Back from the pool dealer. He wants a cordless robot that cleans the floor of above-ground family pools: it drives itself about, sucks up sand and leaves, and keeps them. His customers have soft-lined pools with flat floors, from 2.5 m across up to 50 m², no deeper than 2 m. The water is chlorinated and up to 30 °C.

What he asks for:
- The whole floor cleaned on one charge. The class is fixed: 7.4 V, 27 W, one hour's running.
- It turns back at walls by itself and doesn't mark the liner.
- At most 350 mm across, 200 mm high and 3.5 kg.
- Room for at least 1.5 litres of dirt. Grains of 0.2 mm and up stay in, also when it stops. Owners want to see the catch and the pump at work, and to empty it without tools.
- Sealed to IPX8. The pump stops by itself out of water, and a 12 mm test finger can't reach the pump's moving parts.
- Someone standing at the edge can get it out, and it drains on the way.
- It charges in under 6 hours from the dealer's plug-in charger: 8.4 V, 1 A, with a 5.5 x 2.1 mm round plug. We don't supply the charger.

Volume is 50,000 a year. This is a cheap product, sold beside toys and garden chairs, so cost decides wherever safety doesn't.

We would make it as what we are, a plastics moulder. Our toolroom builds moulds with slides but no unscrewing cores. Assembly is by hand at benches, so nothing should go together the wrong way round.

# The design

## What an hour on the pool floor asks for

The brief fixes the energy. A pack of 7.4 V and 4 Ah holds 29.6 Wh, which lasts 66 minutes at 27 W. Cleaning and driving must both come out of that.

A body 310 mm across and 175 mm high has a frontal area of at most 0.054 m². At 0.25 m/s and a drag coefficient of 1 it meets at most 0.5 x 1000 x 0.054 x 0.25² = 1.7 N. Rolling and the wall add to that, so I want more than 3 N of push.

Two intake slots, offset to opposite sides, sweep a path 218 mm wide. At 0.25 m/s that is 0.218 x 900 m = 196 m² an hour, nearly four times the largest floor. This allows for an unplanned path with much overlap.

## Pushing with the pump's own water

Driven wheels are the obvious way. But the robot presses on the floor with only about 5 N under water (an estimate). At a wet friction of 0.3 its wheels could pull 1.5 N, under half the push I want. They would also need another motor and another shaft seal.

The pump has to throw its water out anyway, so the jet drives the robot and the wheels run free. I reckon on 75 litres a minute through 420 mm²: 3 m/s, and 1.25 kg/s x 2.98 m/s = 3.7 N. The flow is still to be measured.

## Turning round without a second motor

Two opposed pumps would reverse the robot, but a second 36 mm motor doesn't fit beside the battery. Instead the outlet is a head that turns freely on top. The swirl from the impeller turns it with about 0.06 N m. The spout is skewed by 9°, so the jet passes the axis at 12 mm and adds 3.7 x 0.0122 = 0.045 N m. Drag on the PTFE bush is about 0.053 N m at a friction of 0.2.

A pawl at the nozzle's mouth decides where the head stops. The jet swings its tail inward, against one of two fins on the dome, 180° apart. When the pump pauses, the tail drops clear. A 2.5 s ramp then carries the head off its fin before the pawl rises again for the opposite one.

The wall is felt by a reed sensor in the cover, which counts a magnet in the wheel. The tray fits either way round, so both wheels carry a magnet. It passes once every 270 mm, so a wall is noticed only after a second or more.

## A slow impeller and an offset motor

A brushed 550 motor is the cheap choice: 27 W at 70% gives 0.029 N m at 6,300 rpm. An impeller straight on its shaft would need a radius of 7.3 mm for the same tip speed. Its eye would then pass the water at over 7 m/s, faster than the blades move.

So a sintered pinion of 17 teeth drives an acetal wheel of 51, and a 44 mm impeller turns at 2,100 rpm. After losses it gets about 0.078 N m; blades and seals need about 0.076. Any shortfall costs flow. The tooth force is 0.086 / 0.0153 = 5.6 N, about 5 MPa in the acetal.

The gears also move the motor 20.4 mm off centre, which makes room for the 37 mm pack beside it.

The stainless shaft runs in a 625 and a 607 bearing. Two greased lip seals run on a hard-chromed track. The bracket and the lid are moulded, then each has its register and bearing seat cut in one set-up, because moulded seats alone wouldn't hold the bearings in line.

## One dry pod, one tray without wires

Sealing the whole cover would mean a joint about a metre long that the owner opens every day. Instead, everything electric but the potted wheel sensor sits in one ABS pod, closed by a 100 x 2.5 mm O-ring and eight screws. It hangs in a well through the tray, so button and charging socket are reached from below.

The tray is clear PC with 2.5 mm walls. Soft flaps over its two inlets open under suction and close when the pump stops. The 180 µm nylon mesh has about 0.03 m² of open window, so water crosses it at some 40 mm/s. The pod's shoulder lies on the mesh round the well and shuts off that leak, but for four small air vents.

Four sintered weights, about 0.48 kg together, sit low in the tray, so that the robot sinks wheels first.

## Wheels, castors and the liner

The side wheels are 86 mm across, with TPE moulded over an ASA hub. They run wet on acetal sleeves with 0.2 mm of gap. Rollers front and rear hang 0.6 mm clear of the floor, so the wheels always carry load. The TPE scraper tabs end 1 mm above it.

The castors are set by hand. Turned 8° in opposite senses they steer an arc of 0.95 m radius, which with the body takes up 2.2 m.

## What the moulds ask for

At 50,000 a year nearly everything is injection moulded, mostly with 0.6° of draft. Slides are kept to where a straight pull can't work: the tray's axle holes, the castor forks, the wheel caps' barbs, the lower head's pawl lugs, the bracket's board screws and the pod's side socket. Without unscrewing cores, moulded bosses take thread-forming screws. The cover is ASA for the sun. Latches and small running parts are acetal.

The filter frame is moulded onto die-cut mesh. The bush is turned PTFE, the port cap pressed silicone, and the battery pad die-cut foam. Bought parts include motor, pack, bearings, seals, button, sockets, sensor and drain valve.

## Wires

The leads of pack and motor are up to 1.8 mm thick, the others in the pod 1 to 1.2 mm. They run to plugs on one board, which carries fuse, switches and controller. The sensor's lead ends in a sealed plug that goes into the pod's wall after closing.

## Building and opening it

Latches, trim and drain valve go into the cover. Shaft, gears and motor form one unit that slides into the pod lid. The shell is fitted out, plugged in and closed. Head and pod go onto the dome, the dome into the cover, and the finished tray is clicked on. Keys clock bracket, shell, pod and dome.

The owner opens four latches and lifts the tray and filter out. For a new battery, the sensor plug and eight screws free the pod shell alone.

## Check against the brief

- **Size and mass:** met, 310 mm, 175 mm and 3.02 kg against 350, 200 and 3.5.
- **Running time, 7.4 V, 27 W:** 66 minutes by the pack's rating, so met on paper with a new pack; to be tested at the full current. An aged pack will fall short. Whether the hour must hold then is to be asked of the dealer; it would take cells of more capacity, which charge longer.
- **Whole floor, 2.5 m to 50 m²:** to be tested; the swept area and the arc allow it.
- **Dirt space:** met by estimate, about 1.8 litres against 1.5: 1.3 below the filter's shelf and 0.5 in its basket.
- **0.2 mm grains kept:** the mesh meets it. The joint between tray and cover has no gasket, so some water may bypass and some grains may get out; to be tested. Four air vents of 3 x 1.5 mm would let grains out too if they joined the dirt space to the open well. So they end over the well's wall, to let its air out up through the mesh. Openings filled with water can hold back 4 x 0.072 / 0.00018 = 1,600 Pa, though, and the well is 53 mm high, so its air pushes with only about 500 Pa. By that sum a wet mesh holds it back, the electrodes stay dry and the pump doesn't start. They end 17 mm above the floor and must be lengthened to below the well's mouth, at 10.5 mm, then tested. The manual has the owner tip the robot on its side under water, which lets the air out by the well's mouth.
- **Seeing and emptying:** met, with clear tray, dome and head, and latches.
- **Turning at walls:** to be tested. It depends on friction: the head stalls at about 0.39, and with very little friction or a slower ramp it may pass its stop.
- **Liner:** to be tested.
- **Chlorinated water, up to 30 °C:** not shown. Chlorine attacks acetal, so the running parts need a soak test. The nickel-plated wheel magnets lie open to the water and need a sealed coat.
- **IPX8 at 2 m:** to be tested; each pod gets an air test.
- **Stop out of water:** two electrodes under the pod do it; to be tested.
- **Test finger:** met with the tray on, to be tested with it off. The widest way past the vane in the spout takes a 10 mm disc, and the blades turn 53 mm behind the vane's outer end, out of reach of the finger's slimmer tip. With the tray off, the pod lid's fixed tower still stands in the pump's inlet. The inlet's edge lies 8.9 mm further out and 2.5 mm higher, which leaves √(8.9² + 2.5²) = 9.2 mm, or 9.8 mm with the tower's edge rounded. The finger's tip is slimmer and enters that gap, so whether it stops short of shaft and blades is to be tried on a sample.
- **Getting it out:** to be tested. A 3 m floating cord reaches the surface from 2 m, but if the robot stops in the middle of a large pool, it takes a pole to catch the float. A hooked, telescopic one of 4 m reach, the radius of a round 50 m² pool, is to come with the robot, at extra cost; it isn't in the model yet. The drain valve sits on the opposite side, so it lies low when the robot hangs; water below it must leave through the tray's joint. With 5 litres still inside the cord carries about 80 N, or 1.2 MPa under its knot.
- **Charging:** 4 Ah at 1 A takes 4 hours plus the tail, about 5 of the 6 allowed: met with cool cells. The socket takes the 5.5 x 2.1 mm plug. In 28 °C water the cells reach about 46 °C by estimate, and in 30 °C about 48 °C. Charging is barred above 45 °C, so it waits for them to cool. That wait must fit into the hour left, and is to be measured.
- **Volume:** not shown. 50,000 a year is nearly 1,000 a week; mould cycles, the cutting of lids and brackets, and bench hours have to be worked out.
- **Nothing the wrong way round:** met by keys, press tools and a nest, except for the pawl. The keyed pieces fit one way only. Two equal tails would let a scraper strip go in back to front, so one is 8 mm wide and the other 4, with slots to match: the wide one's 6 mm tip doesn't enter the 4.2 mm slot. The steering peg is long enough to stop the roller of a castor fork that is turned round. It doesn't stop a fork that stands crosswise, with the peg beside its plate, so while the castors are screwed on, the tray stands in a nest whose slots take the rollers only along the travel. Lip seals, gear wheel and inlet flaps have no key, so they go in with press tools that take them one way only. The pawl also fits between its lugs back to front; it needs a step at one end, and its lug a match.
- **Cost:** not costed; to be done before moulds are ordered.

One more weak spot is the high jet. If a fold in the liner stops the wheels, it tips the robot with 3.7 x 0.159 = 0.59 N m, against 5 x 0.133 = 0.67 N m from its weight. That margin needs a tank test.

design.py (build123d, millimetres) builds the pieces and their assembly, and ends with product, the parts list, where each made piece names the folder of its shop programs. Its other words: bodies: what moves as one, the first standing still; joins: how the copies of a body hold; joints: a tree, each at 0 in the pose drawn; after: joints that move first; holds_by: the pair that keeps a setting, or hand, or load; flexible: thin and springy; stops: copies that meet at the end of a range; couples: gears, screws, belts and cables; cables: drawn only; order: each copy with the way it comes from, and how far; show: about six seconds of the product at work; comes_out: pulls right out; limbs: a latch, tab or flap that bends as part of its piece; yearly: how many are made in a year; spec: the ratings, loads, sizes and flows of such a product; drives: what moves each axis. Part 1 of 3:

FILE: design.py
"""Cordless pool cleaner, 7.4 V, 27 W. One pump sucks through two slots, filters the water and drives the robot by its jet."""

import functools
import math

from build123d import *


# Pieces are drawn as the robot works: x along the axle, y along the travel, z above the pool's floor.
# The assembly lies on its back, as it does for switching on, charging and setting the castors.
DIAMETER, HEIGHT = 310, 175
DRAFT = 0.6
SLOPE = math.tan(math.radians(DRAFT))
PLAY = 0.3  # between mouldings that pass each other
ENDS, DIAGONALS = (0, 180), (45, 135, 225, 315)
PILOT, CLEAR, BOSS = 2.45, 3.2, 6.6  # for thread-forming screws of 2.9
KEY_D, KEY_H = 5.4, 1.5  # a spigot on a screw boss, with which a piece fits one way only

# Tray
TRAY_WALL = 2.5
FLOOR, LEDGE, STEP, RIM = 10.5, 35.5, 45.5, 57
FLOOR_R, LEDGE_R, RIM_R = 141.5, 150, 154
SLANT = LEDGE - 3  # where the wall flares out
SHELF = STEP + TRAY_WALL  # the filter lies here
SILL_W = 1.7  # the shelf runs on as a sill round the wheel arches and latch seats
WELL_D, WELL_TOP, WELL_RIBS = 101, 60, 8
ARCH_X, ARCH_R, ARCH_RIB_PITCH, GUSSET_X = 118, 46, 12.5, 100
BAY_R, BAY_RIB_X = 29.2, 27
POCKET_X, POCKET_Y, POCKET_D, POCKET_TOP = 45, 119.5, 30, 43
WEIGHT_H = 28.5
ROWS, STRIPS = (56.5, 83.5), (19.75, 80.25)  # the y of the scraper rows and the x of their strips
STRIP_L, TABS, TAB_T, TAB_SLIT, TAB_TIP, TAB_LEAN = 57.5, 4, 1.5, 1, 1, 1.5
GROOVE_W, GROOVE_TOP, ROOT_H = 4, 24.5, 6
DUCT_X, DUCT_Y, DUCT_L, DUCT_W, DUCT_TOP, RAMP_H = 49, 70, 58, 19, 36, 4
FLAP_L, FLAP_W, FLAP_T, FLAP_LIFT = 66, 24, 1.4, 70
ROOT_Y, STUD_PITCH, STUD_D, STUD_GRIP = 85, 50, 2.4, 2  # barbed studs hold a flap
TAIL_PITCH, TAIL_W, WIDE_TAIL_W, TAIL_T = 30, 4, 8, 1.6  # barbed tails hold a scraper strip; one is wider, so that the strip fits one way only
SEAT_X, SEAT_W, GUARD_END, BEAD = 149.5, 26, 22, 0.7
EJECTOR_D, EJECTORS = 11, ((-102, -29), (-62, -4), (-103, 19), (-118, 57))  # the mould's pins leave round marks in the floor

# Side wheels
WHEEL_R, WHEEL_W, WHEEL_X, CROWN = 43, 29, 137.5, 2.2
AXLE = WHEEL_R
NOTCHES, NOTCH_W, BAND_W = 30, 4.4, 8.4
HUB_R, FACE_R, LIP_T, HUB_RIBS, HUB_WALL = 38.8, 34.5, 1.5, 6, 3
CAP_R, RECESS_D, RECESS_Z, CLIP_W = 16, 29, 8, 6
STUB_D, STUB_FLAT, STUB_FLANGE, STUB_L, SLEEVE_D, END_PLAY = 8, 3.4, 18, 27, 12, 0.7
STUB_X = ARCH_X - TRAY_WALL - SILL_W - 0.3
MAGNET_R, MAGNET_D, MAGNET_H, MAGNET_TURN, MAGNET_LIP = 30.5, 6, 10, 12, 0.8

# Castors
CASTOR_Y, CASTOR_SWING, TRAIL = 121, 8, 12
ROLLER_R, ROLLER_W, ROLLER_Z, ROLLER_BORE_R, SPOKES = 13.8, 11, 14.4, 9.9, 6
FORK_W, FORK_GAP, FAN_R, FAN_END, EYE_R = 28, 12.6, 26.3, 10, 6
PLATE_Z, PLATE_TOP, PEG_R, PEG_D, WINDOW_R = 29.5, 32, 21.4, 4, 13.5
PEG_FOOT_D, PEG_FOOT_Z = 5.8, PLATE_TOP + 0.3
TABLE_D, STEM_D, STEM_TOP = 32, 8.6, 47
FRICTION_BORE, FRICTION_CORD, PIVOT_WASHER_T = 8, 2, 1  # an O-ring, squeezed by a fifth, keeps the angle that is set
TUBE_TOP = STEM_TOP - 0.8 * FRICTION_CORD
PIN_D, PIN_L = 3, 22
PIN_GRIP, PIN_RUN = PIN_D - 0.04, PIN_D + 0.24  # holes for a grooved pin's middle and for its ends

# Filter
FILTER_R, FILTER_X, FILTER_WALL, FILTER_SPOKES, FILTER_HOOP_R, MESH_T = 140.5, 112.2, 3, 12, 90, 0.3
FILTER_BORE_R, FILTER_TOP = 48, WELL_TOP + FILTER_WALL
VENTS, VENT_W, VENT_H = 4, 3, 1.5

# Cover, trim and latches
COVER_WALL, SHOULDER, DECK, OPENING_R = 3.5, 99, 109, 80
TRIM_R, TRIM_H = 144, 3.6
COVER_RIBS = (28, 65, 90, 115, 152, 208, 245, 270, 295, 332)
LATCH_X, LATCH_Z, LATCH_W, LATCH_PIN_L, LATCH_SWING = 148.5, 85, 24, 32, 103
CHANNEL_W, LATCH_RING_CORD = LATCH_W + 1.4, 2  # an O-ring at each end of a latch's eye, squeezed by a fifth, holds it open with 20 N mm
LATCH_EYE_W = CHANNEL_W - 2 * (SHOULDER - LATCH_Z) * SLOPE - 2 * 0.8 * LATCH_RING_CORD
SENSOR_X, SENSOR_Z, SENSOR_PITCH, SENSOR_L = 111, 97, 18, 28
CORD_AT, CORD_D, CORD_BOSS_D, FLOAT_D, FLOAT_L = (128, 0), 3, 10, 30, 50  # over a wheel, so that the cord trails 38 clear of the turning head
DRAIN_AT, DRAIN_SEAT, DRAIN_T, DRAIN_HOLE_D, DRAIN_HOLE_R, DRAIN_HOLES = (-124, 0), 103, 3, 7, 9, 6
VALVE_D, VALVE_T, VALVE_STEM = 30, 1.2, 4

# Dome
DOME_WALL, BRIM_R, COLLAR_R, COLLAR_Z, DOME_TOP = 3.5, 103, 54.5, 129, 139.5
LOBES, LOBE_R, LOBE_AT, LOBE_TILT, LOBE_L = 12, 17, (82, 107), 16, 38
BRIM_SCREW_R, BRIM_SCREWS, EAR_R = 94, 6, 69
BRIM_KEY_TURN, BRIM_KEY_W, BRIM_KEY_L = 45, 5, 2.5
STOP_Y, STOP_T, STOP_TOP = 70.5, 2.5, 141.5

# Jet head and impeller
EYE_D, JOURNAL_R, RETAINER_R, RETAINER_SCREW_R, RETAINER_SUNK, SLIDING_T = 38.6, 22, 26.5, 17.5, 1, 1.5
HEAD_R, HEAD_WALL, HEAD_FLOOR, HEAD_SPLIT, HEAD_LIFT = 53, 2.5, 143.5, 158, 0.5
BUSH_BORE, BUSH_D, BUSH_L, BUSH_FLANGE_D, BUSH_FLANGE_T = 2 * JOURNAL_R + 0.7, 48, 5.4, 2 * RETAINER_R + 0.5, 1.8  # its gap passes the grains that the mesh passes
BUSH_PROUD = 0.6  # above the head's floor
BUSH_TOP = HEAD_FLOOR + HEAD_WALL + BUSH_PROUD
RETAINER_UNDER = BUSH_TOP + HEAD_LIFT
RETAINER_TOP = RETAINER_UNDER + 2
MOUTH_Y, MOUTH_W, JET_SKEW = 78, 18, 9  # the skewed jet passes the head's axis at 12, and turns the head the same way as the swirl
HEAD_SCREW_R, HEAD_SCREWS, LUG_T = 56.2, (5, 135, 215, 290), 3
PAWL_Y, PAWL_Z, PAWL_W, PAWL_SWING, PADDLE_W = 81.5, 142.5, 16, 64, 3
BOB_AT, BOB_D = (-1.5, -10), 5
IMPELLER_R, IMPELLER_Z, IMPELLER_TOP, IMPELLER_GRIP, BLADES = 22, 146.5, 163.5, 7, 6
BLADE_SPINE = ((10, 0), (16, -26), (IMPELLER_R - 1.2, -45))  # radius, angle
SHIM_T, WASHER_T = 0.5, 1  # the nut clamps the impeller's hub between these two with 0.5 N m, which gives 13 MPa

# Pod and pump drive
POD_WALL, POD_Z, POD_R, POD_NECK_R, POD_TOP, POD_FLANGE_R = 3, 19, 47.4, 51, 98, 64
POD_STEP = FILTER_TOP + MESH_T
POD_SCREW_R, POD_SCREWS, LID_TOP, TOWER_TOP = 58.5, 8, 113, 133.5
POD_PEG_AT, POD_PEG_D = (-POD_SCREW_R, 0), 3.4  # clocks the shell on the lid
ORING_BORE, ORING_CORD = 100, 2.5
MOTOR_Z, BRACKET_T, BRACKET_SCREW_R = 92, 3, 38
MOTOR_D, MOTOR_L, MOTOR_BOSS, MOTOR_SHAFT, MOTOR_SHAFT_L, MOTOR_PITCH, MOTOR_TAGS = 35.8, 57, 13, 3.175, 13, 25, 24
MODULE, PINION_TEETH, GEAR_TEETH, BACKLASH = 0.6, 17, 51, 0.08
MOTOR_X = MODULE * (PINION_TEETH + GEAR_TEETH) / 2
PINION_BORE = MOTOR_SHAFT - 0.02
PINION_Z, PINION_W, GEAR_Z, GEAR_W = 98, 7, 99.6, 5
LOWER_BEARING, UPPER_BEARING, LIP_SEAL, WAVE_WASHER = (5, 16, 5), (7, 19, 6), (6, 16, 7), (15.3, 18.6, 1)  # bore, outside, width
LOWER_Z, COLLAR_FROM, UPPER_Z, SEAL_Z = 94, 107, 109, 117
UPPER_TOP, SEAL_TOP = UPPER_Z + UPPER_BEARING[2], SEAL_Z + 2 * LIP_SEAL[2]
UPPER_SEAT_TOP = UPPER_TOP + WAVE_WASHER[2]  # the upper bearing slides in under a wave washer, whose 25 N keep its ring still; the lower one takes that and the impeller's pull
REGISTER_D, REGISTER_GRIP, REGISTER_H = 90, 0.06, 2.6  # a light press centres the bracket in the lid; each half is cut in one set-up with its bearing's seat
SHAFT_BAR, GEAR_SEAT, GEAR_FLAT, IMPELLER_SEAT, IMPELLER_FLAT = 9, 7, 2.8, 5, 2.1
THREAD_D, THREAD_PITCH, THREAD_CHAMFER, SHAFT_TOP = 4, 0.7, 0.5, 171
PACK_X, PACK_Y, PACK_W, PACK_H, PAD_T = -22, -3, 37, 68, 3
CRADLE_T, CRADLE_TOP, CRADLE_SLOT_X, CRADLE_SLOT_W = 2.4, 88, -20, 12
BOARD_Y, BOARD_Z, BOARD_W, BOARD_H, BOARD_T, BOARD_PITCH, BOARD_HOLE_Z = 24, 69.5, 62, 39, 1.6, 54, 71
BOARD_CORNER, BOARD_HOLE_D = 2, 2.4
EDGE_PLUGS = {"battery": (18, 14.9), "charge": (6.5, 9.2), "button": (-4, 6.2), "motor": (-19, 14.9)}  # along the board's lower edge, and from there to the pins
FACE_PLUGS = {"sensor": (0, 8.5), "water": (-10, -6.5)}
BUTTON_AT, BUTTON_D, BUTTON_HEAD_D, BUTTON_CORD = (5, -31), 16, 22, 1.5
SOCKET_AT, PORT_D, PORT_H = (0, 33), 16, 6
ELECTRODES, ELECTRODE_D, ELECTRODE_L, ELECTRODE_HEAD_D, ELECTRODE_CORD = ((33, -8), (33, 8)), 4, 10, 9.4, 1
JACK_Z, JACK_D, JACK_INSIDE, JACK_OUTSIDE = 78, 10, 46.6, 50.2  # the wheel sensor's socket


def section(points, plane=Plane.XZ):
    """A closed outline through (u, v) points; a third number rounds that corner."""
    with BuildSketch(plane) as outline:
        Polygon(*[p[:2] for p in points], align=None)
        for u, v, radius in (p for p in points if len(p) == 3):
            fillet(outline.vertices().sort_by_distance((u, v, 0))[0], radius)
    return outline.sketch


def d_bore(d, flat, z):
    with BuildSketch(Plane.XY.offset(z)) as bore:
        Circle(d / 2)
        with Locations((flat, 0)):
            Rectangle(d, d, align=(Align.MIN, Align.CENTER), mode=Mode.SUBTRACT)
    return bore.sketch


def turned(*angles):
    """Places about the upright axis."""
    return Locations(*[Rot(0, 0, angle) for angle in angles])


def circle_of(radius, angles):
    return [(radius * math.cos(math.radians(a)), radius * math.sin(math.radians(a))) for a in angles]


def evenly(count, first=0):
    return [first + 360 * k / count for k in range(count)]


class Post(BasePartObject):
    """A round boss or core pin, d across at z0, which narrows by the draft toward z1."""

    def __init__(self, d, z0, z1, draft=DRAFT, mode=Mode.ADD):
        plane, length = Plane((0, 0, z0), x_dir=(1, 0, 0), z_dir=(0, 0, z1 - z0)), abs(z1 - z0)
        tip = d / 2 - length * math.tan(math.radians(draft))
        super().__init__(Solid.make_cone(d / 2, tip, length, plane) if draft else Solid.make_cylinder(d / 2, length, plane), mode=mode)


class Block(BasePartObject):
    """A rib, pad or pocket that spans xs and ys at z0 and narrows by the draft toward z1."""

    def __init__(self, xs, ys, z0, z1, draft=DRAFT, mode=Mode.ADD):
        lean = abs(z1 - z0) * math.tan(math.radians(draft))
        rims = [Wire.make_polygon([(xs[0] + e, ys[0] + e, z), (xs[1] - e, ys[0] + e, z), (xs[1] - e, ys[1] - e, z), (xs[0] + e, ys[1] - e, z)]) for z, e in ((z0, 0), (z1, lean))]
        sides = [Face(Wire.make_polygon([a @ 0, a @ 1, b @ 1, b @ 0])) for a, b in zip(rims[0].order_edges(), rims[1].order_edges())]
        super().__init__(Solid(Shell([*map(Face, rims), *sides])).fix(), mode=mode)


class Drafted(BasePartObject):
    """A sketch extruded by length along its normal, narrowing by the draft."""

    def __init__(self, sketch, length, draft=DRAFT, mode=Mode.ADD):
        face = sketch.face()
        way = face.normal_at() * math.copysign(1, length)
        prism = Solid.extrude(face, way * abs(length))
        sides = [f for f in prism.faces() if abs(f.normal_at().dot(way)) < 0.5]
        super().__init__(prism.draft(sides, Plane(face.center(), z_dir=way), draft), mode=mode)


def span(width, middle=0):
    return middle - width / 2, middle + width / 2


def along_x(z=0, y=0):
    return Location((0, y, z), (0, 90, 0))


def along_y(z=0, x=0):
    return Location((x, 0, z), (-90, 0, 0))


# ---------------------------------------------------------------- tray

TAILS = [*zip(span(TAIL_PITCH), (TAIL_W, WIDE_TAIL_W))]  # place along the strip, width
STUDS = [(x, ROWS[1]) for x in span(STUD_PITCH, DUCT_X)]
POCKETS = [(sx * POCKET_X, sy * POCKET_Y) for sx in (-1, 1) for sy in (-1, 1)]


def arch(radius, back):
    """The room round a side wheel: open to the floor, round above the axle, from its drafted back wall outward."""
    foot = radius + AXLE * SLOPE
    with BuildPart() as room:
        with BuildSketch(Plane.YZ.offset(back - 5)):
            with BuildLine():
                Polyline((radius, AXLE), (foot, 0), (-foot, 0), (-radius, AXLE))
                ThreePointArc((-radius, AXLE), (0, AXLE + radius), (radius, AXLE))
            make_face()
        extrude(amount=80)
        split(bisect_by=Plane((back, 0, AXLE), z_dir=(1, 0, -SLOPE)))
    return room.part


def pocket_plan(inset, z):
    """A weight's pocket is round, with a flat where the tray's wall cuts it; the origin is its middle and +x points outward."""
    with BuildSketch(Plane.XY.offset(z)) as plan:
        Circle(POCKET_D / 2 - inset)
        with Locations((-math.hypot(POCKET_X, POCKET_Y), 0)):
            Circle(FLOOR_R - TRAY_WALL - inset, mode=Mode.INTERSECT)
    return plan.sketch


POCKET_PLACES = [Location((x, y, 0), (0, 0, math.degrees(math.atan2(y, x)))) for x, y in POCKETS]


def ramp(lift, width):
    """The slot between two scraper rows deepens from both ends toward the duct."""
    ends, duct = (STRIPS[0] - STRIP_L / 2, STRIPS[1] + STRIP_L / 2), span(DUCT_L - 2, DUCT_X)
    side = [(ends[0], FLOOR - 1), (ends[0], FLOOR + lift), (duct[0], FLOOR + RAMP_H + lift), (duct[1], FLOOR + RAMP_H + lift), (ends[1], FLOOR + lift), (ends[1], FLOOR - 1)]
    with BuildPart() as slot:
        extrude(section(side, Plane.XZ.offset(-DUCT_Y)), width / 2, both=True)
    return slot.part


@functools.cache
def tray_room():
    """The dirt space, with all that stands in it taken out."""
    w, low, cut = TRAY_WALL, FLOOR + TRAY_WALL, Mode.SUBTRACT
    back = ARCH_X - w
    with BuildPart() as gusset:
        Block((GUSSET_X, back + 0.7), span(1.6), FLOOR + 1, SLANT + 1)
        split(bisect_by=Plane((GUSSET_X + 0.5, 0, FLOOR + 1), z_dir=(SLANT - FLOOR, 0, GUSSET_X - back)))
    with BuildPart() as room:
        revolve(section([(0, low), (FLOOR_R - w, low, 0.6), (FLOOR_R - w + 0.8, SLANT + 1.5), (LEDGE_R - w, LEDGE + 1.5), (LEDGE_R - w + 0.4, SHELF),
                         (RIM_R - w - 0.4, SHELF), (RIM_R - w, RIM), (RIM_R - w + 0.1, WELL_TOP + 2), (0, WELL_TOP + 2)]), Axis.Z)
        Post(WELL_D + 2 * w, FLOOR, WELL_TOP + 3, mode=cut)
        with turned(*ENDS):
            add(arch(ARCH_R + w, back), mode=cut)
            Block((back - SILL_W - 0.35, RIM_R + 5), span(2 * (ARCH_R + w + SILL_W + 0.35)), FLOOR, SHELF, mode=cut)
            with Locations((0, CASTOR_Y)):
                Post(2 * (BAY_R + w), FLOOR, LEDGE + w, mode=cut)
            Block(span(2 * (POCKET_X + w)), (CASTOR_Y, RIM_R + 5), FLOOR, LEDGE + w, mode=cut)
            add(ramp(w, DUCT_W + 2 * w), mode=cut)
            for y in ROWS:
                Block((STRIPS[0] - STRIP_L / 2 - w, STRIPS[1] + STRIP_L / 2 + w + 0.5), span(GROOVE_W + 2 * w, y), FLOOR, GROOVE_TOP + w, mode=cut)
            Block(span(DUCT_L + 2 * w, DUCT_X), span(DUCT_W + 2 * w, DUCT_Y), FLOOR, DUCT_TOP, mode=cut)
            for x, _ in STUDS:  # lugs for the flap
                Block(span(8.4, x), (DUCT_Y + DUCT_W / 2, ROOT_Y + 2.6), GROOVE_TOP, DUCT_TOP, mode=cut)
        with Locations(*POCKET_PLACES):
            Drafted(pocket_plan(-w, FLOOR), POCKET_TOP - FLOOR, mode=cut)
        with turned(*ENDS):
            with Locations((0, CASTOR_Y)):  # the castor's table is hollow round its tube
                Post(TABLE_D - 2 * w, LEDGE + w + 1, PLATE_TOP + w)
                Post(STEM_D + 2 * w + 0.4, PLATE_TOP, TUBE_TOP, mode=cut)
                with turned(0, 90):
                    Block(span(TABLE_D - w), span(1.4), PLATE_TOP, LEDGE + w, mode=cut)
            for x in (-BAY_RIB_X, BAY_RIB_X):
                Block(span(1.6, x), (LEDGE_R - 10, LEDGE_R - 2), LEDGE, SHELF, mode=cut)
            for k in (-3, -2, -1, 1, 2, 3):  # ribs and gussets behind the wheel
                Block((back - SILL_W - 3.2, back + 1), span(1.8, k * ARCH_RIB_PITCH), FLOOR, SHELF, mode=cut)
            with GridLocations(0, ARCH_R + 1, 1, 3):
                add(gusset.part, mode=cut)
            Block((STUB_X, back + 1), span(STUB_FLANGE + 1), AXLE - STUB_FLANGE / 2, SHELF, draft=0, mode=cut)  # seat of the stub axle
        with turned(*evenly(WELL_RIBS)):
            Block((WELL_D / 2, WELL_D / 2 + w + 2.8), span(2), FLOOR, WELL_TOP, mode=cut)
        with turned(*DIAGONALS):
            Block((SEAT_X - w - 0.2, RIM_R + 5), span(SEAT_W + 2 * w + 0.6), SLANT, WELL_TOP + 3, mode=cut)
            Block((SEAT_X - w - SILL_W - 0.2, RIM_R + 5), span(SEAT_W + 2 * (w + SILL_W) + 0.6), SLANT, SHELF, mode=cut)
        with turned(*ENDS), Locations(*EJECTORS):
            Post(EJECTOR_D, low + 0.1, low - 0.2, draft=0)
    return room.part


@functools.cache
def make_tray():
    w, cut = TRAY_WALL, Mode.SUBTRACT
    with BuildPart() as fender:  # its edge runs in one sweep from the floor to the rim
        revolve(section([(0, FLOOR), (FLOOR_R, FLOOR, 2), (FLOOR_R + 1.5, GUARD_END + 3, 20), (RIM_R - 1, LEDGE + 4, 20), (RIM_R + 0.3, RIM), (RIM_R - 0.2, SHOULDER), (0, SHOULDER)]), Axis.Z)
        add(arch(ARCH_R + w, ARCH_X - w), mode=Mode.INTERSECT)
    with BuildPart() as bay:
        with Locations((0, CASTOR_Y)):
            Post(2 * BAY_R, FLOOR - 1, LEDGE)
        Block(span(2 * POCKET_X), (CASTOR_Y + 1, RIM_R + 5), FLOOR - 1, LEDGE)
        with Locations((-POCKET_X, POCKET_Y), (POCKET_X, POCKET_Y)):
            Post(POCKET_D + 2 * w - 0.8, LEDGE + 1, FLOOR - 2, mode=cut)
        with Locations((0, CASTOR_Y)):
            Post(TABLE_D, LEDGE + 1, PLATE_TOP, mode=cut)
            with Locations((0, -PEG_R)):  # socket of the steering peg
                Post(PEG_FOOT_D + 3.4, LEDGE + 1, PEG_FOOT_Z, mode=cut)
                Block(span(6), (0, PEG_R - TABLE_D / 2 + 1), LEDGE + 1, PEG_FOOT_Z, mode=cut)
                Post(PEG_FOOT_D + 0.2, PEG_FOOT_Z, LEDGE)
    with BuildPart() as tray:
        revolve(section([(0, FLOOR), (FLOOR_R, FLOOR, 2), (FLOOR_R + 0.8, SLANT), (LEDGE_R, LEDGE - 0.3), (LEDGE_R + 0.4, STEP), (RIM_R - 0.4, STEP + 0.5), (RIM_R, RIM), (0, RIM)]), Axis.Z)
        Post(WELL_D + 2 * w + 10, RIM - 1, WELL_TOP)
        with turned(*ENDS):
            add(fender.part)
        with turned(*DIAGONALS):  # latch seats: a flat with a beaded ledge, between two guards
            Block((FLOOR_R - 2, RIM_R - 1), span(SEAT_W + 1), LEDGE + 1, SLANT - 0.1, draft=0)
            Block((SEAT_X - 1.6, RIM_R - 1), span(SEAT_W + 1), SLANT, SLANT - 0.1 - BEAD, draft=30)
            for y in span(SEAT_W + w):
                Block((FLOOR_R - 2, RIM_R - 0.6), span(w + 0.4, y), RIM, GUARD_END)
            Block((SEAT_X - 0.2, RIM_R + 5), span(SEAT_W + 0.1), GUARD_END + 8, RIM + 1, mode=cut)
        add(tray_room(), mode=cut)
        Post(WELL_D, FLOOR - 1, WELL_TOP + 1, mode=cut)
        fillet(tray.edges().filter_by(GeomType.CIRCLE).group_by(Axis.Z)[0].sort_by(SortBy.RADIUS)[0], 2)
        with turned(*ENDS):
            add([arch(ARCH_R, ARCH_X), bay.part, ramp(0, DUCT_W - 0.6)], mode=cut)
            Block(span(DUCT_L, DUCT_X), span(DUCT_W, DUCT_Y), FLOOR - 1, DUCT_TOP + 1, mode=cut)
            with Locations(*[(x, y) for x in STRIPS for y in ROWS]):
                Block(span(STRIP_L + 0.8), span(GROOVE_W), FLOOR, GROOVE_TOP, mode=cut)
                for x, width in TAILS:
                    Block(span(width + 0.2, x), span(TAIL_T + 0.2), GROOVE_TOP - 1, GROOVE_TOP + w + 0.1, draft=0, mode=cut)
            with Locations(*STUDS):
                Block(span(4.4), span(GROOVE_W - 0.3), GROOVE_TOP - 1, DUCT_TOP - STUD_GRIP, mode=cut)
                Post(STUD_D + 0.1, DUCT_TOP - STUD_GRIP - 1, DUCT_TOP + 0.1, draft=0, mode=cut)
            with Locations((0, CASTOR_Y)):
                Post(STEM_D + 0.4, PLATE_TOP - 1, STEM_TOP, mode=cut)
            with Locations(along_x(AXLE)):
                Drafted(d_bore(STUB_D + 0.3, STUB_FLAT + 0.15, ARCH_X + 1), STUB_X - ARCH_X - 2, mode=cut)
                Post(SLEEVE_D + 6, ARCH_X + 1, ARCH_X - 0.1, draft=0, mode=cut)
        with Locations(*POCKET_PLACES):
            Drafted(pocket_plan(0, FLOOR + w), POCKET_TOP - FLOOR, draft=-DRAFT, mode=cut)
    return tray.part


def make_weight():
    with BuildPart() as weight:
        extrude(pocket_plan(PLAY, 0), WEIGHT_H)
    return weight.part


def make_pocket_cap():
    with BuildPart() as cap:
        extrude(pocket_plan(-2, 0), 1.5)
        Drafted(pocket_plan(-0.2, 0), FLOOR + TRAY_WALL + WEIGHT_H - POCKET_TOP, draft=2)
        Drafted(pocket_plan(1.4, 0), FLOOR + TRAY_WALL + WEIGHT_H - POCKET_TOP, draft=-1, mode=Mode.SUBTRACT)
    return cap.part


def tab_side(half):
    """A tab seen from the strip's end: straight in its groove, leaning toward the robot's middle below it."""
    knee = FLOOR - 2
    return [(half, GROOVE_TOP - 1), (-half, GROOVE_TOP - 1), (-half, knee, 20), (-half - TAB_LEAN, TAB_TIP), (half - TAB_LEAN, TAB_TIP), (half, knee, 20)]


def make_scraper():
    pitch, roof = (STRIP_L + TAB_SLIT) / TABS, GROOVE_TOP + TRAY_WALL + 0.1
    flank = [(0, GROOVE_TOP - 1), (0, roof), (0.7, roof), (0.7, roof + 0.6), (-1, roof + 3.4)]  # of a tail, from its side
    with BuildPart() as strip:
        extrude(section(tab_side(TAB_T / 2), Plane.YZ), STRIP_L / 2, both=True)
        with BuildSketch(Plane.XZ):
            with Locations((0, TAB_TIP)), GridLocations(pitch, 0, TABS, 1):
                RectangleRounded(pitch - TAB_SLIT, GROOVE_TOP, 1, align=(Align.CENTER, Align.MIN))
        extrude(amount=GROOVE_W, both=True, mode=Mode.INTERSECT)
        Block(span(STRIP_L + 0.2), span(GROOVE_W + 0.1), GROOVE_TOP - ROOT_H, GROOVE_TOP)  # the root is squeezed into its groove
        for x, width in TAILS:
            extrude(section([(x + width / 2 + e, z) for e, z in flank] + [(x - width / 2 - e, z) for e, z in reversed(flank)]), TAIL_T / 2, both=True)
    return strip.part


FLAP_HINGE = DUCT_Y + FLAP_W / 2 - 1.5


def make_flap():
    """Its origin is the middle of the duct's mouth."""
    free, hinge, root = -FLAP_W / 2, FLAP_HINGE - DUCT_Y, ROOT_Y - DUCT_Y
    with BuildPart() as flap:
        with BuildSketch():
            with Locations((0, free)):
                RectangleRounded(FLAP_L, root + 3 - free, 2, align=(Align.CENTER, Align.MIN))
        extrude(amount=FLAP_T)
        Block(span(FLAP_L - 6), (root - 2.8, root + 2.8), 0, 3)
        with Locations(along_x(FLAP_T + 0.9, hinge)):  # thinned where it bends
            Cylinder(1.4, FLAP_L + 2, mode=Mode.SUBTRACT)
        with Locations(*[(x - DUCT_X, y - DUCT_Y) for x, y in STUDS]):
            Post(STUD_D, 0, -STUD_GRIP, draft=0)
            Post(STUD_D + 0.9, -STUD_GRIP, -STUD_GRIP - 2.5, draft=18)
    return flap.part


# ---------------------------------------------------------------- side wheels (z points outward, from the tread's middle)

SLEEVE_X = ARCH_X - 0.1
SLEEVE_L, SLEEVE_FLOOR = WHEEL_X + RECESS_Z + END_PLAY - SLEEVE_X, STUB_X + STUB_L + 1 - SLEEVE_X


@functools.cache
def make_wheel_hub():
    face, lip, w, bore, recess = WHEEL_W / 2, WHEEL_W / 2 - LIP_T, HUB_WALL, SLEEVE_D / 2 + 0.2, RECESS_D / 2
    heel = ARCH_X + END_PLAY - WHEEL_X
    with BuildPart() as hub:
        revolve(section([(bore, RECESS_Z), (recess, RECESS_Z), (recess + 0.1, face), (FACE_R, face), (FACE_R, lip), (HUB_R - 0.3, lip, 1), (HUB_R + 0.1, -lip), (HUB_R - w + 0.1, -lip),
                         (HUB_R - w - 0.3, lip - w), (FACE_R - 2, lip - w), (FACE_R - 3, face - w), (recess + w + 0.1, face - w), (recess + w, RECESS_Z - w),
                         (bore + w, RECESS_Z - w), (bore + w - 0.4, heel), (bore - 0.3, heel)]), Axis.Z)
        with turned(*evenly(HUB_RIBS, 30)):
            Block((bore + 1, HUB_R - 1), span(1.6), RECESS_Z - 1, -lip + 6)
            Block((recess + 1, HUB_R - 1), span(1.7), lip - 0.5, RECESS_Z - 1)
        with turned(*ENDS):  # windows for the cap's clips
            Block((recess - 2.6, recess - 0.1), span(CLIP_W + 0.6), RECESS_Z, RECESS_Z - w, draft=0, mode=Mode.SUBTRACT)
    return hub.part


@functools.cache
def make_tyre():
    half, edge = WHEEL_W / 2, WHEEL_R - CROWN
    with BuildPart() as tyre:
        with BuildSketch(Plane.XZ) as band:
            with BuildLine():
                Polyline((edge, half), (FACE_R, half), (FACE_R, half - LIP_T - 0.5), (HUB_R - 1, half - LIP_T - 0.5), (HUB_R - 1, 1 + LIP_T - half),
                         (HUB_R - HUB_WALL + 0.3, 1 + LIP_T - half), (HUB_R - HUB_WALL + 0.3, -half), (edge, -half))
                ThreePointArc((edge, -half), (WHEEL_R, 0), (edge, half))
            make_face()
            fillet(band.vertices().filter_by(lambda v: abs(v.X - edge) < 0.01), 1)
            with Locations((HUB_R - 0.5, half)):  # fine ring in the side wall
                Rectangle(1, 0.8, mode=Mode.SUBTRACT)
        revolve(axis=Axis.Z)
        with turned(*evenly(NOTCHES)):
            for side in (-1, 1):
                Block((edge + 0.2, WHEEL_R + 2), span(NOTCH_W + 0.4), side * (half + 1), side * BAND_W / 2, draft=1, mode=Mode.SUBTRACT)
        with Locations((MAGNET_R, 0)):  # the magnet snaps in behind a lip
            Post(14.6, half - LIP_T - 1, -half)
            Post(MAGNET_D - 0.8, -half, MAGNET_LIP - half, draft=0, mode=Mode.SUBTRACT)
            Post(MAGNET_D - 0.1, MAGNET_LIP - half, MAGNET_LIP + MAGNET_H - half, draft=0, mode=Mode.SUBTRACT)
            Post(MAGNET_D - 1.6, -half, half - 6, mode=Mode.SUBTRACT)
        add(make_wheel_hub(), mode=Mode.SUBTRACT)
    return tyre.part


def make_wheel_cap():
    seat, catch = RECESS_D / 2 - 0.2, RECESS_Z - HUB_WALL - 0.1 - WHEEL_W / 2
    side = section([(seat - 1.5, 0.5), (seat - 1.1, catch - 2.4), (seat - 0.3, catch - 2.4), (seat + 0.6, catch - 0.7), (seat + 0.6, catch - 0.35), (seat, catch + 0.1), (seat, 0.5)])
    with BuildPart() as clip:  # its sloped barb lets go when the cap is levered off
        extrude(side, CLIP_W / 2, both=True)
    with BuildPart() as cap:
        revolve(section([(0, 2.4), (CAP_R - 6, 2.2, 60), (CAP_R, 1.5, 0.8), (CAP_R, 0), (seat - 0.05, 0), (seat - 0.1, -1.2), (seat - 1.3, -1.2), (seat - 1.4, 0), (0, 0.3)]), Axis.Z)
        with turned(*ENDS):
            add(clip.part)
    return cap.part


def make_stub_axle():
    with BuildPart() as stub:
        Post(STUB_FLANGE, 0, -2.5)
        Block((-STUB_FLANGE, AXLE - SHELF + PLAY), span(2 * STUB_FLANGE), -2.5, 0, mode=Mode.SUBTRACT)  # it stays under the filter
        Drafted(d_bore(STUB_D, STUB_FLAT, 0), STUB_L)  # its flat keeps it and the sleeve from turning
        Post(2.9, STUB_L, STUB_L - 11, mode=Mode.SUBTRACT)
        Post(4, -2.5, STUB_L - 13, mode=Mode.SUBTRACT)
    return stub.part


def make_axle_sleeve():
    """The wheel runs on it; its screw clamps the tray's wall between it and the stub axle."""
    with BuildPart() as sleeve:
        Post(SLEEVE_D, SLEEVE_L, 0)
        Post(SLEEVE_D + 7, SLEEVE_L, SLEEVE_L + 2)
        Drafted(d_bore(STUB_D + 0.2, STUB_FLAT + 0.1, 0), SLEEVE_FLOOR, mode=Mode.SUBTRACT)
        Post(3.8, SLEEVE_FLOOR - 0.5, SLEEVE_L, draft=0, mode=Mode.SUBTRACT)
        Post(7.4, SLEEVE_L + 2, SLEEVE_FLOOR + 2.5, mode=Mode.SUBTRACT)
    return sleeve.part


# ---------------------------------------------------------------- castors (the origin is on the swivel's axis)

def fan_plan(inset, z):
    with BuildSketch(Plane.XY.offset(z)) as plan:
        Circle(FAN_R - inset)
        with Locations((0, FAN_END)):
            Rectangle(FORK_W - 2 * inset, 2 * FAN_R, align=(Align.CENTER, Align.MAX), mode=Mode.INTERSECT)
        fillet(plan.vertices().sort_by(Axis.Y)[:2], 3 - inset)
    return plan.sketch


@functools.cache
def make_castor_fork():
    cheek, sweep = (FORK_W - FORK_GAP) / 2, CASTOR_SWING - math.degrees(PLAY / 2 / PEG_R)
    with BuildPart() as arm:
        with BuildSketch(Plane.YZ.offset(FORK_GAP / 2 - 0.3), mode=Mode.PRIVATE) as side:
            with Locations((TRAIL, ROLLER_Z)):
                Circle(EYE_R)
            Polygon((-4, PLATE_Z + 1), (TRAIL - 4.6, ROLLER_Z - 3.6), (TRAIL + 5.4, ROLLER_Z + 2.4), (FAN_END - 0.4, PLATE_Z + 1), align=None)
        Drafted(side.sketch, cheek + 0.1)
        split(bisect_by=Plane((FORK_GAP / 2, 0, ROLLER_Z), z_dir=(1, 0, SLOPE)))
    with BuildPart() as hollow:
        Drafted(section([(-0.6, PLATE_Z - 0.6), (6.4, ROLLER_Z + 2.6), (8.8, ROLLER_Z + 5.4), (12.6, ROLLER_Z + 6.4), (8.6, PLATE_Z - 0.6)], Plane.YZ.offset(FORK_W / 2 + 0.5)), 1.5 - cheek, draft=1)
    with BuildPart() as fork:
        Drafted(fan_plan(0, PLATE_TOP), PLATE_Z - 2 - PLATE_TOP)
        extrude(fan_plan(1.8, PLATE_Z), -3, mode=Mode.SUBTRACT)
        Block(span(FORK_W + 2), (-3, FAN_END + 1), PLATE_Z, PLATE_Z - 3, draft=0, mode=Mode.SUBTRACT)
        add([arm.part, mirror(arm.part, Plane.YZ, mode=Mode.PRIVATE)])
        add([hollow.part, mirror(hollow.part, Plane.YZ, mode=Mode.PRIVATE)], mode=Mode.SUBTRACT)
        with BuildSketch(Plane.XY.offset(PLATE_Z)):
            SlotArc(Edge.make_three_point_arc(*circle_of(PEG_R, (270 - sweep, 270, 270 + sweep))), PEG_D + PLAY)  # its ends meet the tray's peg
            with Locations((0, -WINDOW_R)):
                SlotOverall(10, PEG_D)
        extrude(amount=PLATE_TOP - PLATE_Z, mode=Mode.SUBTRACT)
        Post(STEM_D, PLATE_TOP, STEM_TOP)
        Post(PILOT, STEM_TOP, STEM_TOP - 10, mode=Mode.SUBTRACT)
        Post(4.6, PLATE_Z, STEM_TOP - 11.5, mode=Mode.SUBTRACT)
        with Locations(along_x(ROLLER_Z, TRAIL)):
            Cylinder(PIN_RUN / 2, FORK_W + 2, mode=Mode.SUBTRACT)
            for side in (-1, 1):
                Post(4.6, side * FORK_W / 2, side * (FORK_W / 2 - 2.5), draft=0, mode=Mode.SUBTRACT)
    return fork.part


def make_steering_peg():
    """It stands through the fork's slot and shows the angle that is set. The fork's plate lies over its foot and keeps it in its socket."""
    with BuildPart() as peg:
        Post(PEG_FOOT_D, PEG_FOOT_Z, LEDGE)
        chamfer(peg.edges().sort_by(Axis.Z)[-1], 0.4)
        Post(PEG_D, PEG_FOOT_Z, PLATE_Z - 8)  # long enough to stop the roller of a fork that is turned round
        fillet(peg.edges().sort_by(Axis.Z)[0], 0.5)
        Post(2, LEDGE, PLATE_TOP - 1, mode=Mode.SUBTRACT)
    return peg.part


def make_roller():
    half = ROLLER_W / 2
    with BuildPart() as roller:
        with BuildSketch(Plane.XZ) as rim:
            with BuildLine():
                Polyline((ROLLER_BORE_R + 0.9, half), (ROLLER_BORE_R + 0.1, half), (ROLLER_BORE_R, 0), (ROLLER_BORE_R + 0.1, -half), (ROLLER_BORE_R + 0.9, -half))
                ThreePointArc((ROLLER_BORE_R + 0.9, -half), (ROLLER_R, 0), (ROLLER_BORE_R + 0.9, half))
            make_face()
        revolve(axis=Axis.Z)
        for side in (-1, 1):
            Post(7, 0, side * (FORK_GAP / 2 - PLAY))
            with turned(*evenly(SPOKES)):
                Block((3, ROLLER_BORE_R + 1), span(1.3), 0, side * (half - 1))
        Cylinder(PIN_GRIP / 2, FORK_GAP, mode=Mode.SUBTRACT)
    return roller.part


# ---------------------------------------------------------------- filter

def filter_plan(inset, z):
    """The filter's basket follows the tray, and steps in at the wheels."""
    with BuildSketch(Plane.XY.offset(z)) as plan:
        Circle(FILTER_R - 10)
        with PolarLocations(FILTER_X + 30, 2):
            RectangleRounded(80, 2 * (ARCH_R + 16), 13, mode=Mode.SUBTRACT)
        offset(amount=10 - inset)
    return plan.sketch


def make_filter_frame():
    """Its flange lies on the tray's shelf and sills all round, and its hub on the well."""
    w = FILTER_WALL
    with BuildSketch(Plane.XY.offset(SHELF)) as flange:
        Circle(RIM_R - TRAY_WALL - 0.7)
        with PolarLocations(ARCH_X - TRAY_WALL - PLAY + 30, 2):
            Rectangle(60, 2 * (ARCH_R + TRAY_WALL + 0.1), mode=Mode.SUBTRACT)
        with PolarLocations(SEAT_X - TRAY_WALL - PLAY + 5, 4, DIAGONALS[0]):
            Rectangle(10, SEAT_W + 2 * TRAY_WALL + 1.2, mode=Mode.SUBTRACT)
    with BuildSketch(Plane.XY.offset(WELL_TOP - 1)) as windows:
        add(filter_plan(7, 0))
        Circle(WELL_D / 2 + 7, mode=Mode.SUBTRACT)
        with PolarLocations(FILTER_R / 2, FILTER_SPOKES):
            Rectangle(FILTER_R, 4, mode=Mode.SUBTRACT)
    with BuildPart() as frame:
        extrude(flange.sketch, w)
        Drafted(filter_plan(0, SHELF), FILTER_TOP - SHELF)
        Drafted(filter_plan(w, SHELF), WELL_TOP - SHELF, mode=Mode.SUBTRACT)
        extrude(windows.sketch, w + 2, mode=Mode.SUBTRACT)
        revolve(section([(FILTER_HOOP_R - 2, WELL_TOP), (FILTER_HOOP_R + 2, WELL_TOP), (FILTER_HOOP_R + 2, FILTER_TOP), (FILTER_HOOP_R - 2, FILTER_TOP)]), Axis.Z)
        Post(2 * FILTER_BORE_R, WELL_TOP, FILTER_TOP, draft=0, mode=Mode.SUBTRACT)
        with turned(*evenly(VENTS, 180 / FILTER_SPOKES)):  # the air in the well leaves up through the mesh, so that the electrodes get wet; the well's wall shuts the vents off from the dirt
            Block((FILTER_BORE_R - 1, POD_NECK_R), span(VENT_W), WELL_TOP, WELL_TOP + VENT_H, mode=Mode.SUBTRACT)
            Block((POD_NECK_R - 0.4, WELL_D / 2 + 1.3), span(2 * VENT_W), WELL_TOP, FILTER_TOP, mode=Mode.SUBTRACT)
    return frame.part


def make_filter_mesh():
    with BuildPart() as mesh:
        extrude(filter_plan(FILTER_WALL, 0), MESH_T)
        Cylinder(FILTER_BORE_R, 1, mode=Mode.SUBTRACT)
    return mesh.part


# ---------------------------------------------------------------- cover, trim and latches

CHANNEL_X = LATCH_X - 4  # back of a latch's channel
SENSOR_SCREWS = [(SENSOR_X, y) for y in span(SENSOR_PITCH)]
BRIM_PLACES = circle_of(BRIM_SCREW_R, evenly(BRIM_SCREWS, 180 / LOBES))


@functools.cache
def cover_room():
    w, r, cut = COVER_WALL, DIAMETER / 2 - COVER_WALL, Mode.SUBTRACT
    with BuildPart() as room:
        revolve(section([(0, RIM - 1), (r, RIM - 1), (r - 0.7, SHOULDER - w, 1), (TRIM_R - w, SHOULDER - w), (TRIM_R - w - 0.3, SHOULDER + TRIM_H - w + 0.3),
                         (BRIM_R + 4, DECK - w + 0.8), (BRIM_R + 2.5, DECK - w), (0, DECK - w)]), Axis.Z)
        with turned(*DIAGONALS):
            Block((CHANNEL_X - w - 0.2, r + 5), span(LATCH_W + 2 * w + 1.6), SHOULDER + 3, RIM - 2, mode=cut)
            Block((CHANNEL_X, r + 5), span(LATCH_PIN_L + 2 * w - 0.6), SHOULDER, LATCH_Z - PIN_D / 2 - w + 0.6, mode=cut)
        with Locations(*SENSOR_SCREWS):
            Post(BOSS, DECK - 1, SENSOR_Z, mode=cut)
        with Locations(CORD_AT):  # the cord's knot bears on this boss
            Post(CORD_BOSS_D, DECK, SHOULDER, mode=cut)
        with Locations(DRAIN_AT):
            Post(VALVE_D + 2 * DRAIN_T + 2.2, DECK, DRAIN_SEAT - DRAIN_T, mode=cut)
    return room.part


@functools.cache
def make_cover():
    w, r, cut = COVER_WALL, DIAMETER / 2, Mode.SUBTRACT
    with BuildPart() as rib:  # its foot centres the cover in the tray and holds the filter down
        Block((r - 7.2, r - 1.6), span(2.2), SHOULDER - 1, RIM)
        Block((r - 6.7, RIM_R - TRAY_WALL - 0.4), span(1.3), RIM, SHELF + FILTER_WALL)
    with BuildPart() as slot:  # open upward, for a latch's pin
        Block(span(PIN_D + 0.4, LATCH_X), span(LATCH_PIN_L + 0.8), SHOULDER + 1, LATCH_Z - PIN_D / 2)
    with BuildPart() as cover:
        revolve(section([(0, RIM), (r, RIM), (r - 0.7, SHOULDER, 0.5), (TRIM_R, SHOULDER), (TRIM_R - 0.2, SHOULDER + TRIM_H + 0.2), (BRIM_R + 0.5, DECK + 1.2), (BRIM_R + PLAY, DECK), (0, DECK)]), Axis.Z)
        add(cover_room(), mode=cut)
        Post(2 * OPENING_R, DECK - w - 1, DECK + 1, mode=cut)
        with turned(*COVER_RIBS):
            add(rib.part)
        with turned(BRIM_KEY_TURN):  # clocks the dome, whose fins aim the jet
            Block((BRIM_R - BRIM_KEY_L, BRIM_R + 2), span(BRIM_KEY_W), DECK - 0.5, DECK + 2)
        with PolarLocations(FILTER_HOOP_R, FILTER_SPOKES), turned(0, 90):  # props bear the filter when it clogs
            Block(span(7), span(2.4), DECK - w + 0.5, POD_STEP + PLAY)
        with turned(*ENDS):
            add(arch(ARCH_R + TRAY_WALL + 0.2, ARCH_X), mode=cut)
        with turned(*DIAGONALS):
            Block((CHANNEL_X - 0.1, r + 5), span(CHANNEL_W), SHOULDER + 0.5, RIM + w, mode=cut)
            Block((SEAT_X, r + 5), span(LATCH_W + 0.55), RIM + w + 0.1, RIM - 1, draft=0, mode=cut)
            add(slot.part, mode=cut)
        with Locations(*BRIM_PLACES):
            Post(CLEAR, DECK - w, DECK, draft=0, mode=cut)
        with Locations(*SENSOR_SCREWS):
            Post(PILOT, SENSOR_Z, SENSOR_Z + 9, mode=cut)
        with Locations(CORD_AT):
            Post(CORD_D + 0.7, DECK + 1, SHOULDER, mode=cut)
        with Locations(DRAIN_AT):
            Post(VALVE_D + 2.2, DECK + 1, DRAIN_SEAT, mode=cut)
            Post(VALVE_STEM, DRAIN_SEAT, DRAIN_SEAT - DRAIN_T, draft=0, mode=cut)
            with PolarLocations(DRAIN_HOLE_R, DRAIN_HOLES):
                Post(DRAIN_HOLE_D, DRAIN_SEAT, DRAIN_SEAT - DRAIN_T, mode=cut)
    return cover.part


def make_trim():
    """A quarter ring between two latches. Its prongs shut their pins in."""
    r = DIAMETER / 2 - 1.2
    with BuildPart() as trim:
        revolve(section([(TRIM_R + 0.2, SHOULDER), (r, SHOULDER), (r - 0.1, SHOULDER + 1.7, 0.8), (TRIM_R + 0.3, SHOULDER + TRIM_H)], Plane.XZ.rotated((0, 0, DIAGONALS[0] + 0.2))), Axis.Z, 89.6)
        for angle, side in zip(DIAGONALS, (1, -1)):
            with turned(angle):
                Block(span(PIN_D + 0.1, LATCH_X), span(3.2, side * (LATCH_PIN_L / 2 - 1.5)), SHOULDER, LATCH_Z + PIN_D / 2 + 0.1)
    return trim.part

def latch_side():
    """A latch from the side, about its pin: x outward, y upward. The barb on its hook clicks over the tray's bead."""
    face, ledge, seat = DIAMETER / 2 - 0.8 - LATCH_X, SLANT - 0.1 - LATCH_Z, SEAT_X - LATCH_X
    hook = ledge - BEAD
    with BuildSketch() as side:
        add(section([(-3.2, -3.2, 3), (face - 2.2, -5, 2), (face - 2.2, hook, 0.6), (seat - 1.3, hook), (seat - 2.4, hook + BEAD - 0.1), (seat - 3.2, hook + BEAD - 0.1), (seat - 5.4, hook - 0.4), (seat - 5.4, hook - 2.4, 0.8),
                     (face - 2.4, hook - 2.4, 1), (face - 2.4, hook - 7, 1), (face, hook - 7, 1), (face, 3.2, 2), (-3.2, 3.2, 3)], Plane.XY))
    return side.sketch


def make_latch():
    with BuildPart() as latch:
        Drafted(latch_side(), LATCH_W / 2)
        Post(PIN_D + 0.4, LATCH_W / 2, 0, mode=Mode.SUBTRACT)
        Block((-6, PIN_D / 2 + LATCH_RING_CORD + 0.4), (-7, 6), LATCH_W / 2, LATCH_EYE_W / 2, mode=Mode.SUBTRACT)
        mirror(about=Plane.XY)
    return latch.part


# ---------------------------------------------------------------- dome

EARS = circle_of(EAR_R, DIAGONALS)
KEYED_EARS = EARS[:2]
RETAINER_SCREWS = circle_of(RETAINER_SCREW_R, evenly(3, 90))
LID_Z = POD_TOP + POD_WALL  # top of the lid's flange


def eye_plan(z):
    """The pump's inlet; the bosses of the retainer's screws stand into it."""
    with BuildSketch(Plane.XY.offset(z)) as plan:
        Circle(EYE_D / 2)
        with Locations(*RETAINER_SCREWS):
            Circle(BOSS / 2, mode=Mode.SUBTRACT)
    return plan.sketch


def lobe(radius):
    """One of the water passages round the pod: a leaning barrel with a round end."""
    with BuildPart() as barrel:
        with BuildSketch():
            with BuildLine():
                Polyline((radius, 0), (-LOBE_L, 0), (-LOBE_L, radius), (0, radius))
                RadiusArc((0, radius), (radius, 0), radius)
            make_face()
        revolve(axis=Axis.X)
    return Location((LOBE_AT[0], 0, LOBE_AT[1]), (0, LOBE_TILT, 0)) * Rot(-90, 0, 0) * barrel.part


@functools.cache
def make_dome():
    w, cut = DOME_WALL, Mode.SUBTRACT
    with BuildPart() as room:
        revolve(section([(0, DECK - 1), (OPENING_R + 0.5, DECK - 1), (COLLAR_R - w + 0.3, COLLAR_Z - 1.5), (COLLAR_R - w, DOME_TOP - w, 1), (0, DOME_TOP - w)]), Axis.Z)
        with turned(*evenly(LOBES)):
            add(lobe(LOBE_R - w))
        with Locations(*EARS):
            Post(BOSS + 0.4, COLLAR_Z, LID_Z, mode=cut)
    with BuildPart() as dome:
        revolve(section([(0, DECK), (BRIM_R, DECK), (BRIM_R - 0.1, DECK + w, 1), (OPENING_R + 0.5, DECK + w), (COLLAR_R + 0.3, COLLAR_Z), (COLLAR_R, DOME_TOP, 3), (0, DOME_TOP)]), Axis.Z)
        with turned(*evenly(LOBES)):
            add(lobe(LOBE_R))
        split(bisect_by=Plane.XY.offset(DECK))
        with turned(*evenly(2, JET_SKEW)):  # the pawl runs against these, with the jet along the travel
            Block(span(STOP_T, -PAWL_W / 2 - STOP_T / 2 - 0.15), (COLLAR_R - 3, STOP_Y), STOP_TOP, DECK + 4, draft=-DRAFT)
        with Locations(*BRIM_PLACES):
            Post(BOSS, DECK + 1, DECK + 10)
            Post(PILOT, DECK, DECK + 8.2, mode=cut)
        add(room.part, mode=cut)
        with Locations(*EARS):
            Post(BOSS - 0.02, DECK, LID_Z)
            Post(PILOT, LID_Z, DECK + 8, mode=cut)
        with Locations(*KEYED_EARS):
            Post(KEY_D, LID_Z, LID_Z - KEY_H)
            Post(PILOT, LID_Z - KEY_H, LID_Z, draft=0, mode=cut)
        with turned(BRIM_KEY_TURN):
            Block((BRIM_R - BRIM_KEY_L - PLAY, BRIM_R + 2), span(BRIM_KEY_W + PLAY), DECK + w, DECK, mode=cut)
        extrude(eye_plan(DOME_TOP), -w, mode=cut)
        Post(2 * JOURNAL_R + 0.1, DOME_TOP, DOME_TOP - RETAINER_SUNK, mode=cut)
        with Locations(*RETAINER_SCREWS):
            Post(CLEAR, DOME_TOP - w, DOME_TOP, draft=0, mode=cut)
    return dome.part


# ---------------------------------------------------------------- jet head and impeller

HEAD_PLACES = circle_of(HEAD_SCREW_R, HEAD_SCREWS)
LUG_X = PAWL_W / 2 + PLAY  # inner face of the pawl's lugs
SPOUT = Location((0, MOUTH_Y, 0), (0, 0, -JET_SKEW))  # the middle of the mouth, with y along the jet


def make_sliding_ring():
    with BuildPart() as ring:
        Post(2 * RETAINER_R + 2, 0, SLIDING_T)
        Post(2 * JOURNAL_R + 0.4, 0, SLIDING_T, draft=0, mode=Mode.SUBTRACT)
    return ring.part


def make_head_bush():
    """It floats between head and retainer. The pump's pressure lifts the head with 7.5 N; that and the jet drag with 0.053 N m at a friction of 0.2.
    The swirl turns the head with 0.06 N m and the skewed jet with 0.045, which is enough up to a friction of 0.39."""
    with BuildPart() as bush:
        Post(BUSH_FLANGE_D, 0, -BUSH_FLANGE_T, draft=0)
        Post(BUSH_D, 0, -BUSH_L, draft=0)
        Post(BUSH_BORE, 0, -BUSH_L, draft=0, mode=Mode.SUBTRACT)
    return bush.part


def make_retainer():
    """The pump's inlet ring. The head turns on its skirt, and its flange keeps the head on."""
    eye, under, foot = EYE_D / 2, RETAINER_UNDER, DOME_TOP - RETAINER_SUNK
    with BuildPart() as retainer:
        revolve(section([(eye, foot), (JOURNAL_R - 0.4, foot), (JOURNAL_R - 0.1, foot + 0.3), (JOURNAL_R, under), (RETAINER_R, under), (RETAINER_R, RETAINER_TOP, 1), (eye - 0.2, RETAINER_TOP)]), Axis.Z)
        with Locations(*RETAINER_SCREWS):
            Post(BOSS, RETAINER_TOP, foot)
            Post(PILOT, foot, RETAINER_TOP - 1.5, mode=Mode.SUBTRACT)
    return retainer.part


def head_plan(inset, z=HEAD_SPLIT):
    """The pump chamber and its skewed spout, which is drawn on past the mouth."""
    r, lean = HEAD_R - inset, math.radians(60)  # of the flank that leads the swirl out
    left, right = span(MOUTH_W + 2 * (HEAD_WALL - inset), -MOUTH_Y * math.sin(math.radians(JET_SKEW)))
    touch, tongue = (r * math.cos(lean), r * math.sin(lean)), (left, math.sqrt(r * r - left * left))
    knee = (right, touch[1] + (touch[0] - right) / math.tan(lean))
    with BuildSketch(Plane.XY.offset(z).rotated((0, 0, -JET_SKEW))) as plan:
        with BuildLine():
            Polyline(touch, knee, (right, MOUTH_Y + 30), (left, MOUTH_Y + 30), tongue)
            ThreePointArc(tongue, (0, -r), touch)
        make_face()
        fillet(plan.vertices().sort_by_distance((*tongue, 0))[0], 8 + inset)
        fillet(plan.vertices().sort_by_distance((*knee, 0))[0], 10 + inset)
    return plan.sketch


def head_half(inset, end, edge):
    """The head's outside, or the room in it, from the split to the height end."""
    with BuildPart() as half:
        Drafted(head_plan(inset), end - HEAD_SPLIT, draft=1)
        fillet(half.faces().sort_by_distance((0, 0, end))[0].edges(), edge)
    return half.part


@functools.cache
def make_head_bottom():
    w, cut = HEAD_WALL, Mode.SUBTRACT
    with BuildPart() as head:
        add(head_half(0, HEAD_FLOOR, 3))
        extrude(head_plan(1.4), 1.2)  # tongue
        with turned(*HEAD_SCREWS):
            Block((HEAD_R - 2, HEAD_SCREW_R), span(BOSS - 2), HEAD_SPLIT, HEAD_SPLIT - 9)
        with Locations(*HEAD_PLACES):
            Post(BOSS, HEAD_SPLIT, HEAD_SPLIT - 9.5)
            Post(PILOT, HEAD_SPLIT, HEAD_SPLIT - 7.6, mode=cut)
        add(head_half(w, HEAD_FLOOR + w, 0.6), mode=cut)
        extrude(head_plan(w), 2, mode=cut)
        split(bisect_by=Plane((0, MOUTH_Y, HEAD_FLOOR + w), z_dir=(0, -1, SLOPE)))
        Post(BUSH_FLANGE_D + 3.4, HEAD_FLOOR + 1, DOME_TOP + SLIDING_T)
        Post(BUSH_D + 0.35, HEAD_FLOOR + w, DOME_TOP, mode=cut)
        Post(BUSH_FLANGE_D + 0.6, HEAD_FLOOR + w, BUSH_TOP - BUSH_FLANGE_T, mode=cut)
        for side in (-1, 1):
            Block(span(3, side * (LUG_X + 1.5)), (MOUTH_Y - 3, PAWL_Y + 3.6), HEAD_FLOOR + w, PAWL_Z - 3.5)
        with Locations(along_x(PAWL_Z, PAWL_Y)):
            Cylinder(PIN_RUN / 2, 2 * PAWL_W, mode=cut)
    return head.part


@functools.cache
def make_head_top():
    w, cut = HEAD_WALL, Mode.SUBTRACT
    with BuildPart() as head:
        add(head_half(0, HEIGHT, 7))
        with turned(*HEAD_SCREWS):
            Block((HEAD_R - 2, HEAD_SCREW_R), span(BOSS - 0.4), HEAD_SPLIT, HEAD_SPLIT + LUG_T)
        with Locations(*HEAD_PLACES):
            Post(BOSS + 0.4, HEAD_SPLIT, HEAD_SPLIT + LUG_T)
            Post(CLEAR, HEAD_SPLIT, HEAD_SPLIT + LUG_T, draft=0, mode=cut)
        add(head_half(w, HEIGHT - w, 7 - w), mode=cut)
        extrude(head_plan(1.25), 1.4, mode=cut)  # rebate
        with Locations(SPOUT):  # a vane straightens the jet and keeps fingers from the impeller
            Block(span(2.2), (-14, -2.5), HEIGHT - w + 1, HEAD_SPLIT - 3)
        split(bisect_by=Plane((0, MOUTH_Y + 0.13, HEAD_SPLIT), z_dir=(0, -1, -SLOPE)))
        revolve(section([(9, HEIGHT - 1), (10, HEIGHT - w - 1.2), (27, HEIGHT - w - 1.2), (28, HEIGHT - 1)]), Axis.Z)  # a sunk ring stiffens the roof
        revolve(section([(11, HEIGHT), (12, HEIGHT - 1.2), (25, HEIGHT - 1.2), (26, HEIGHT)]), Axis.Z, mode=cut)
    return head.part


def pawl_side():
    with BuildSketch() as side:
        Circle(3.2)
        with Locations(BOB_AT):
            Circle(BOB_D / 2 + 1.5)
        Polygon((-1.6, 0), (BOB_AT[0] - 1.6, BOB_AT[1]), (BOB_AT[0] + 1.6, BOB_AT[1]), (1.6, 0), align=None)
    return side.sketch


def make_pawl():
    """About its pin: x outward, y upward. The jet throws the paddle out and the weighted tail in; under 44% of the pump's speed the tail hangs clear of the stops."""
    back = MOUTH_Y - PAWL_Y
    with BuildPart() as pawl:
        Drafted(pawl_side(), PAWL_W / 2)
        mirror(about=Plane.XY)
        extrude(section([(-1.2, 1), (2, 2), (back + 1.6, 10), (back, 10), (back, 3.3)], Plane.XY), PADDLE_W / 2, both=True)
        Cylinder(PIN_GRIP / 2, PAWL_W, mode=Mode.SUBTRACT)
        with Locations(BOB_AT):
            Cylinder(BOB_D / 2 - 0.03, PAWL_W, mode=Mode.SUBTRACT)
    return pawl.part
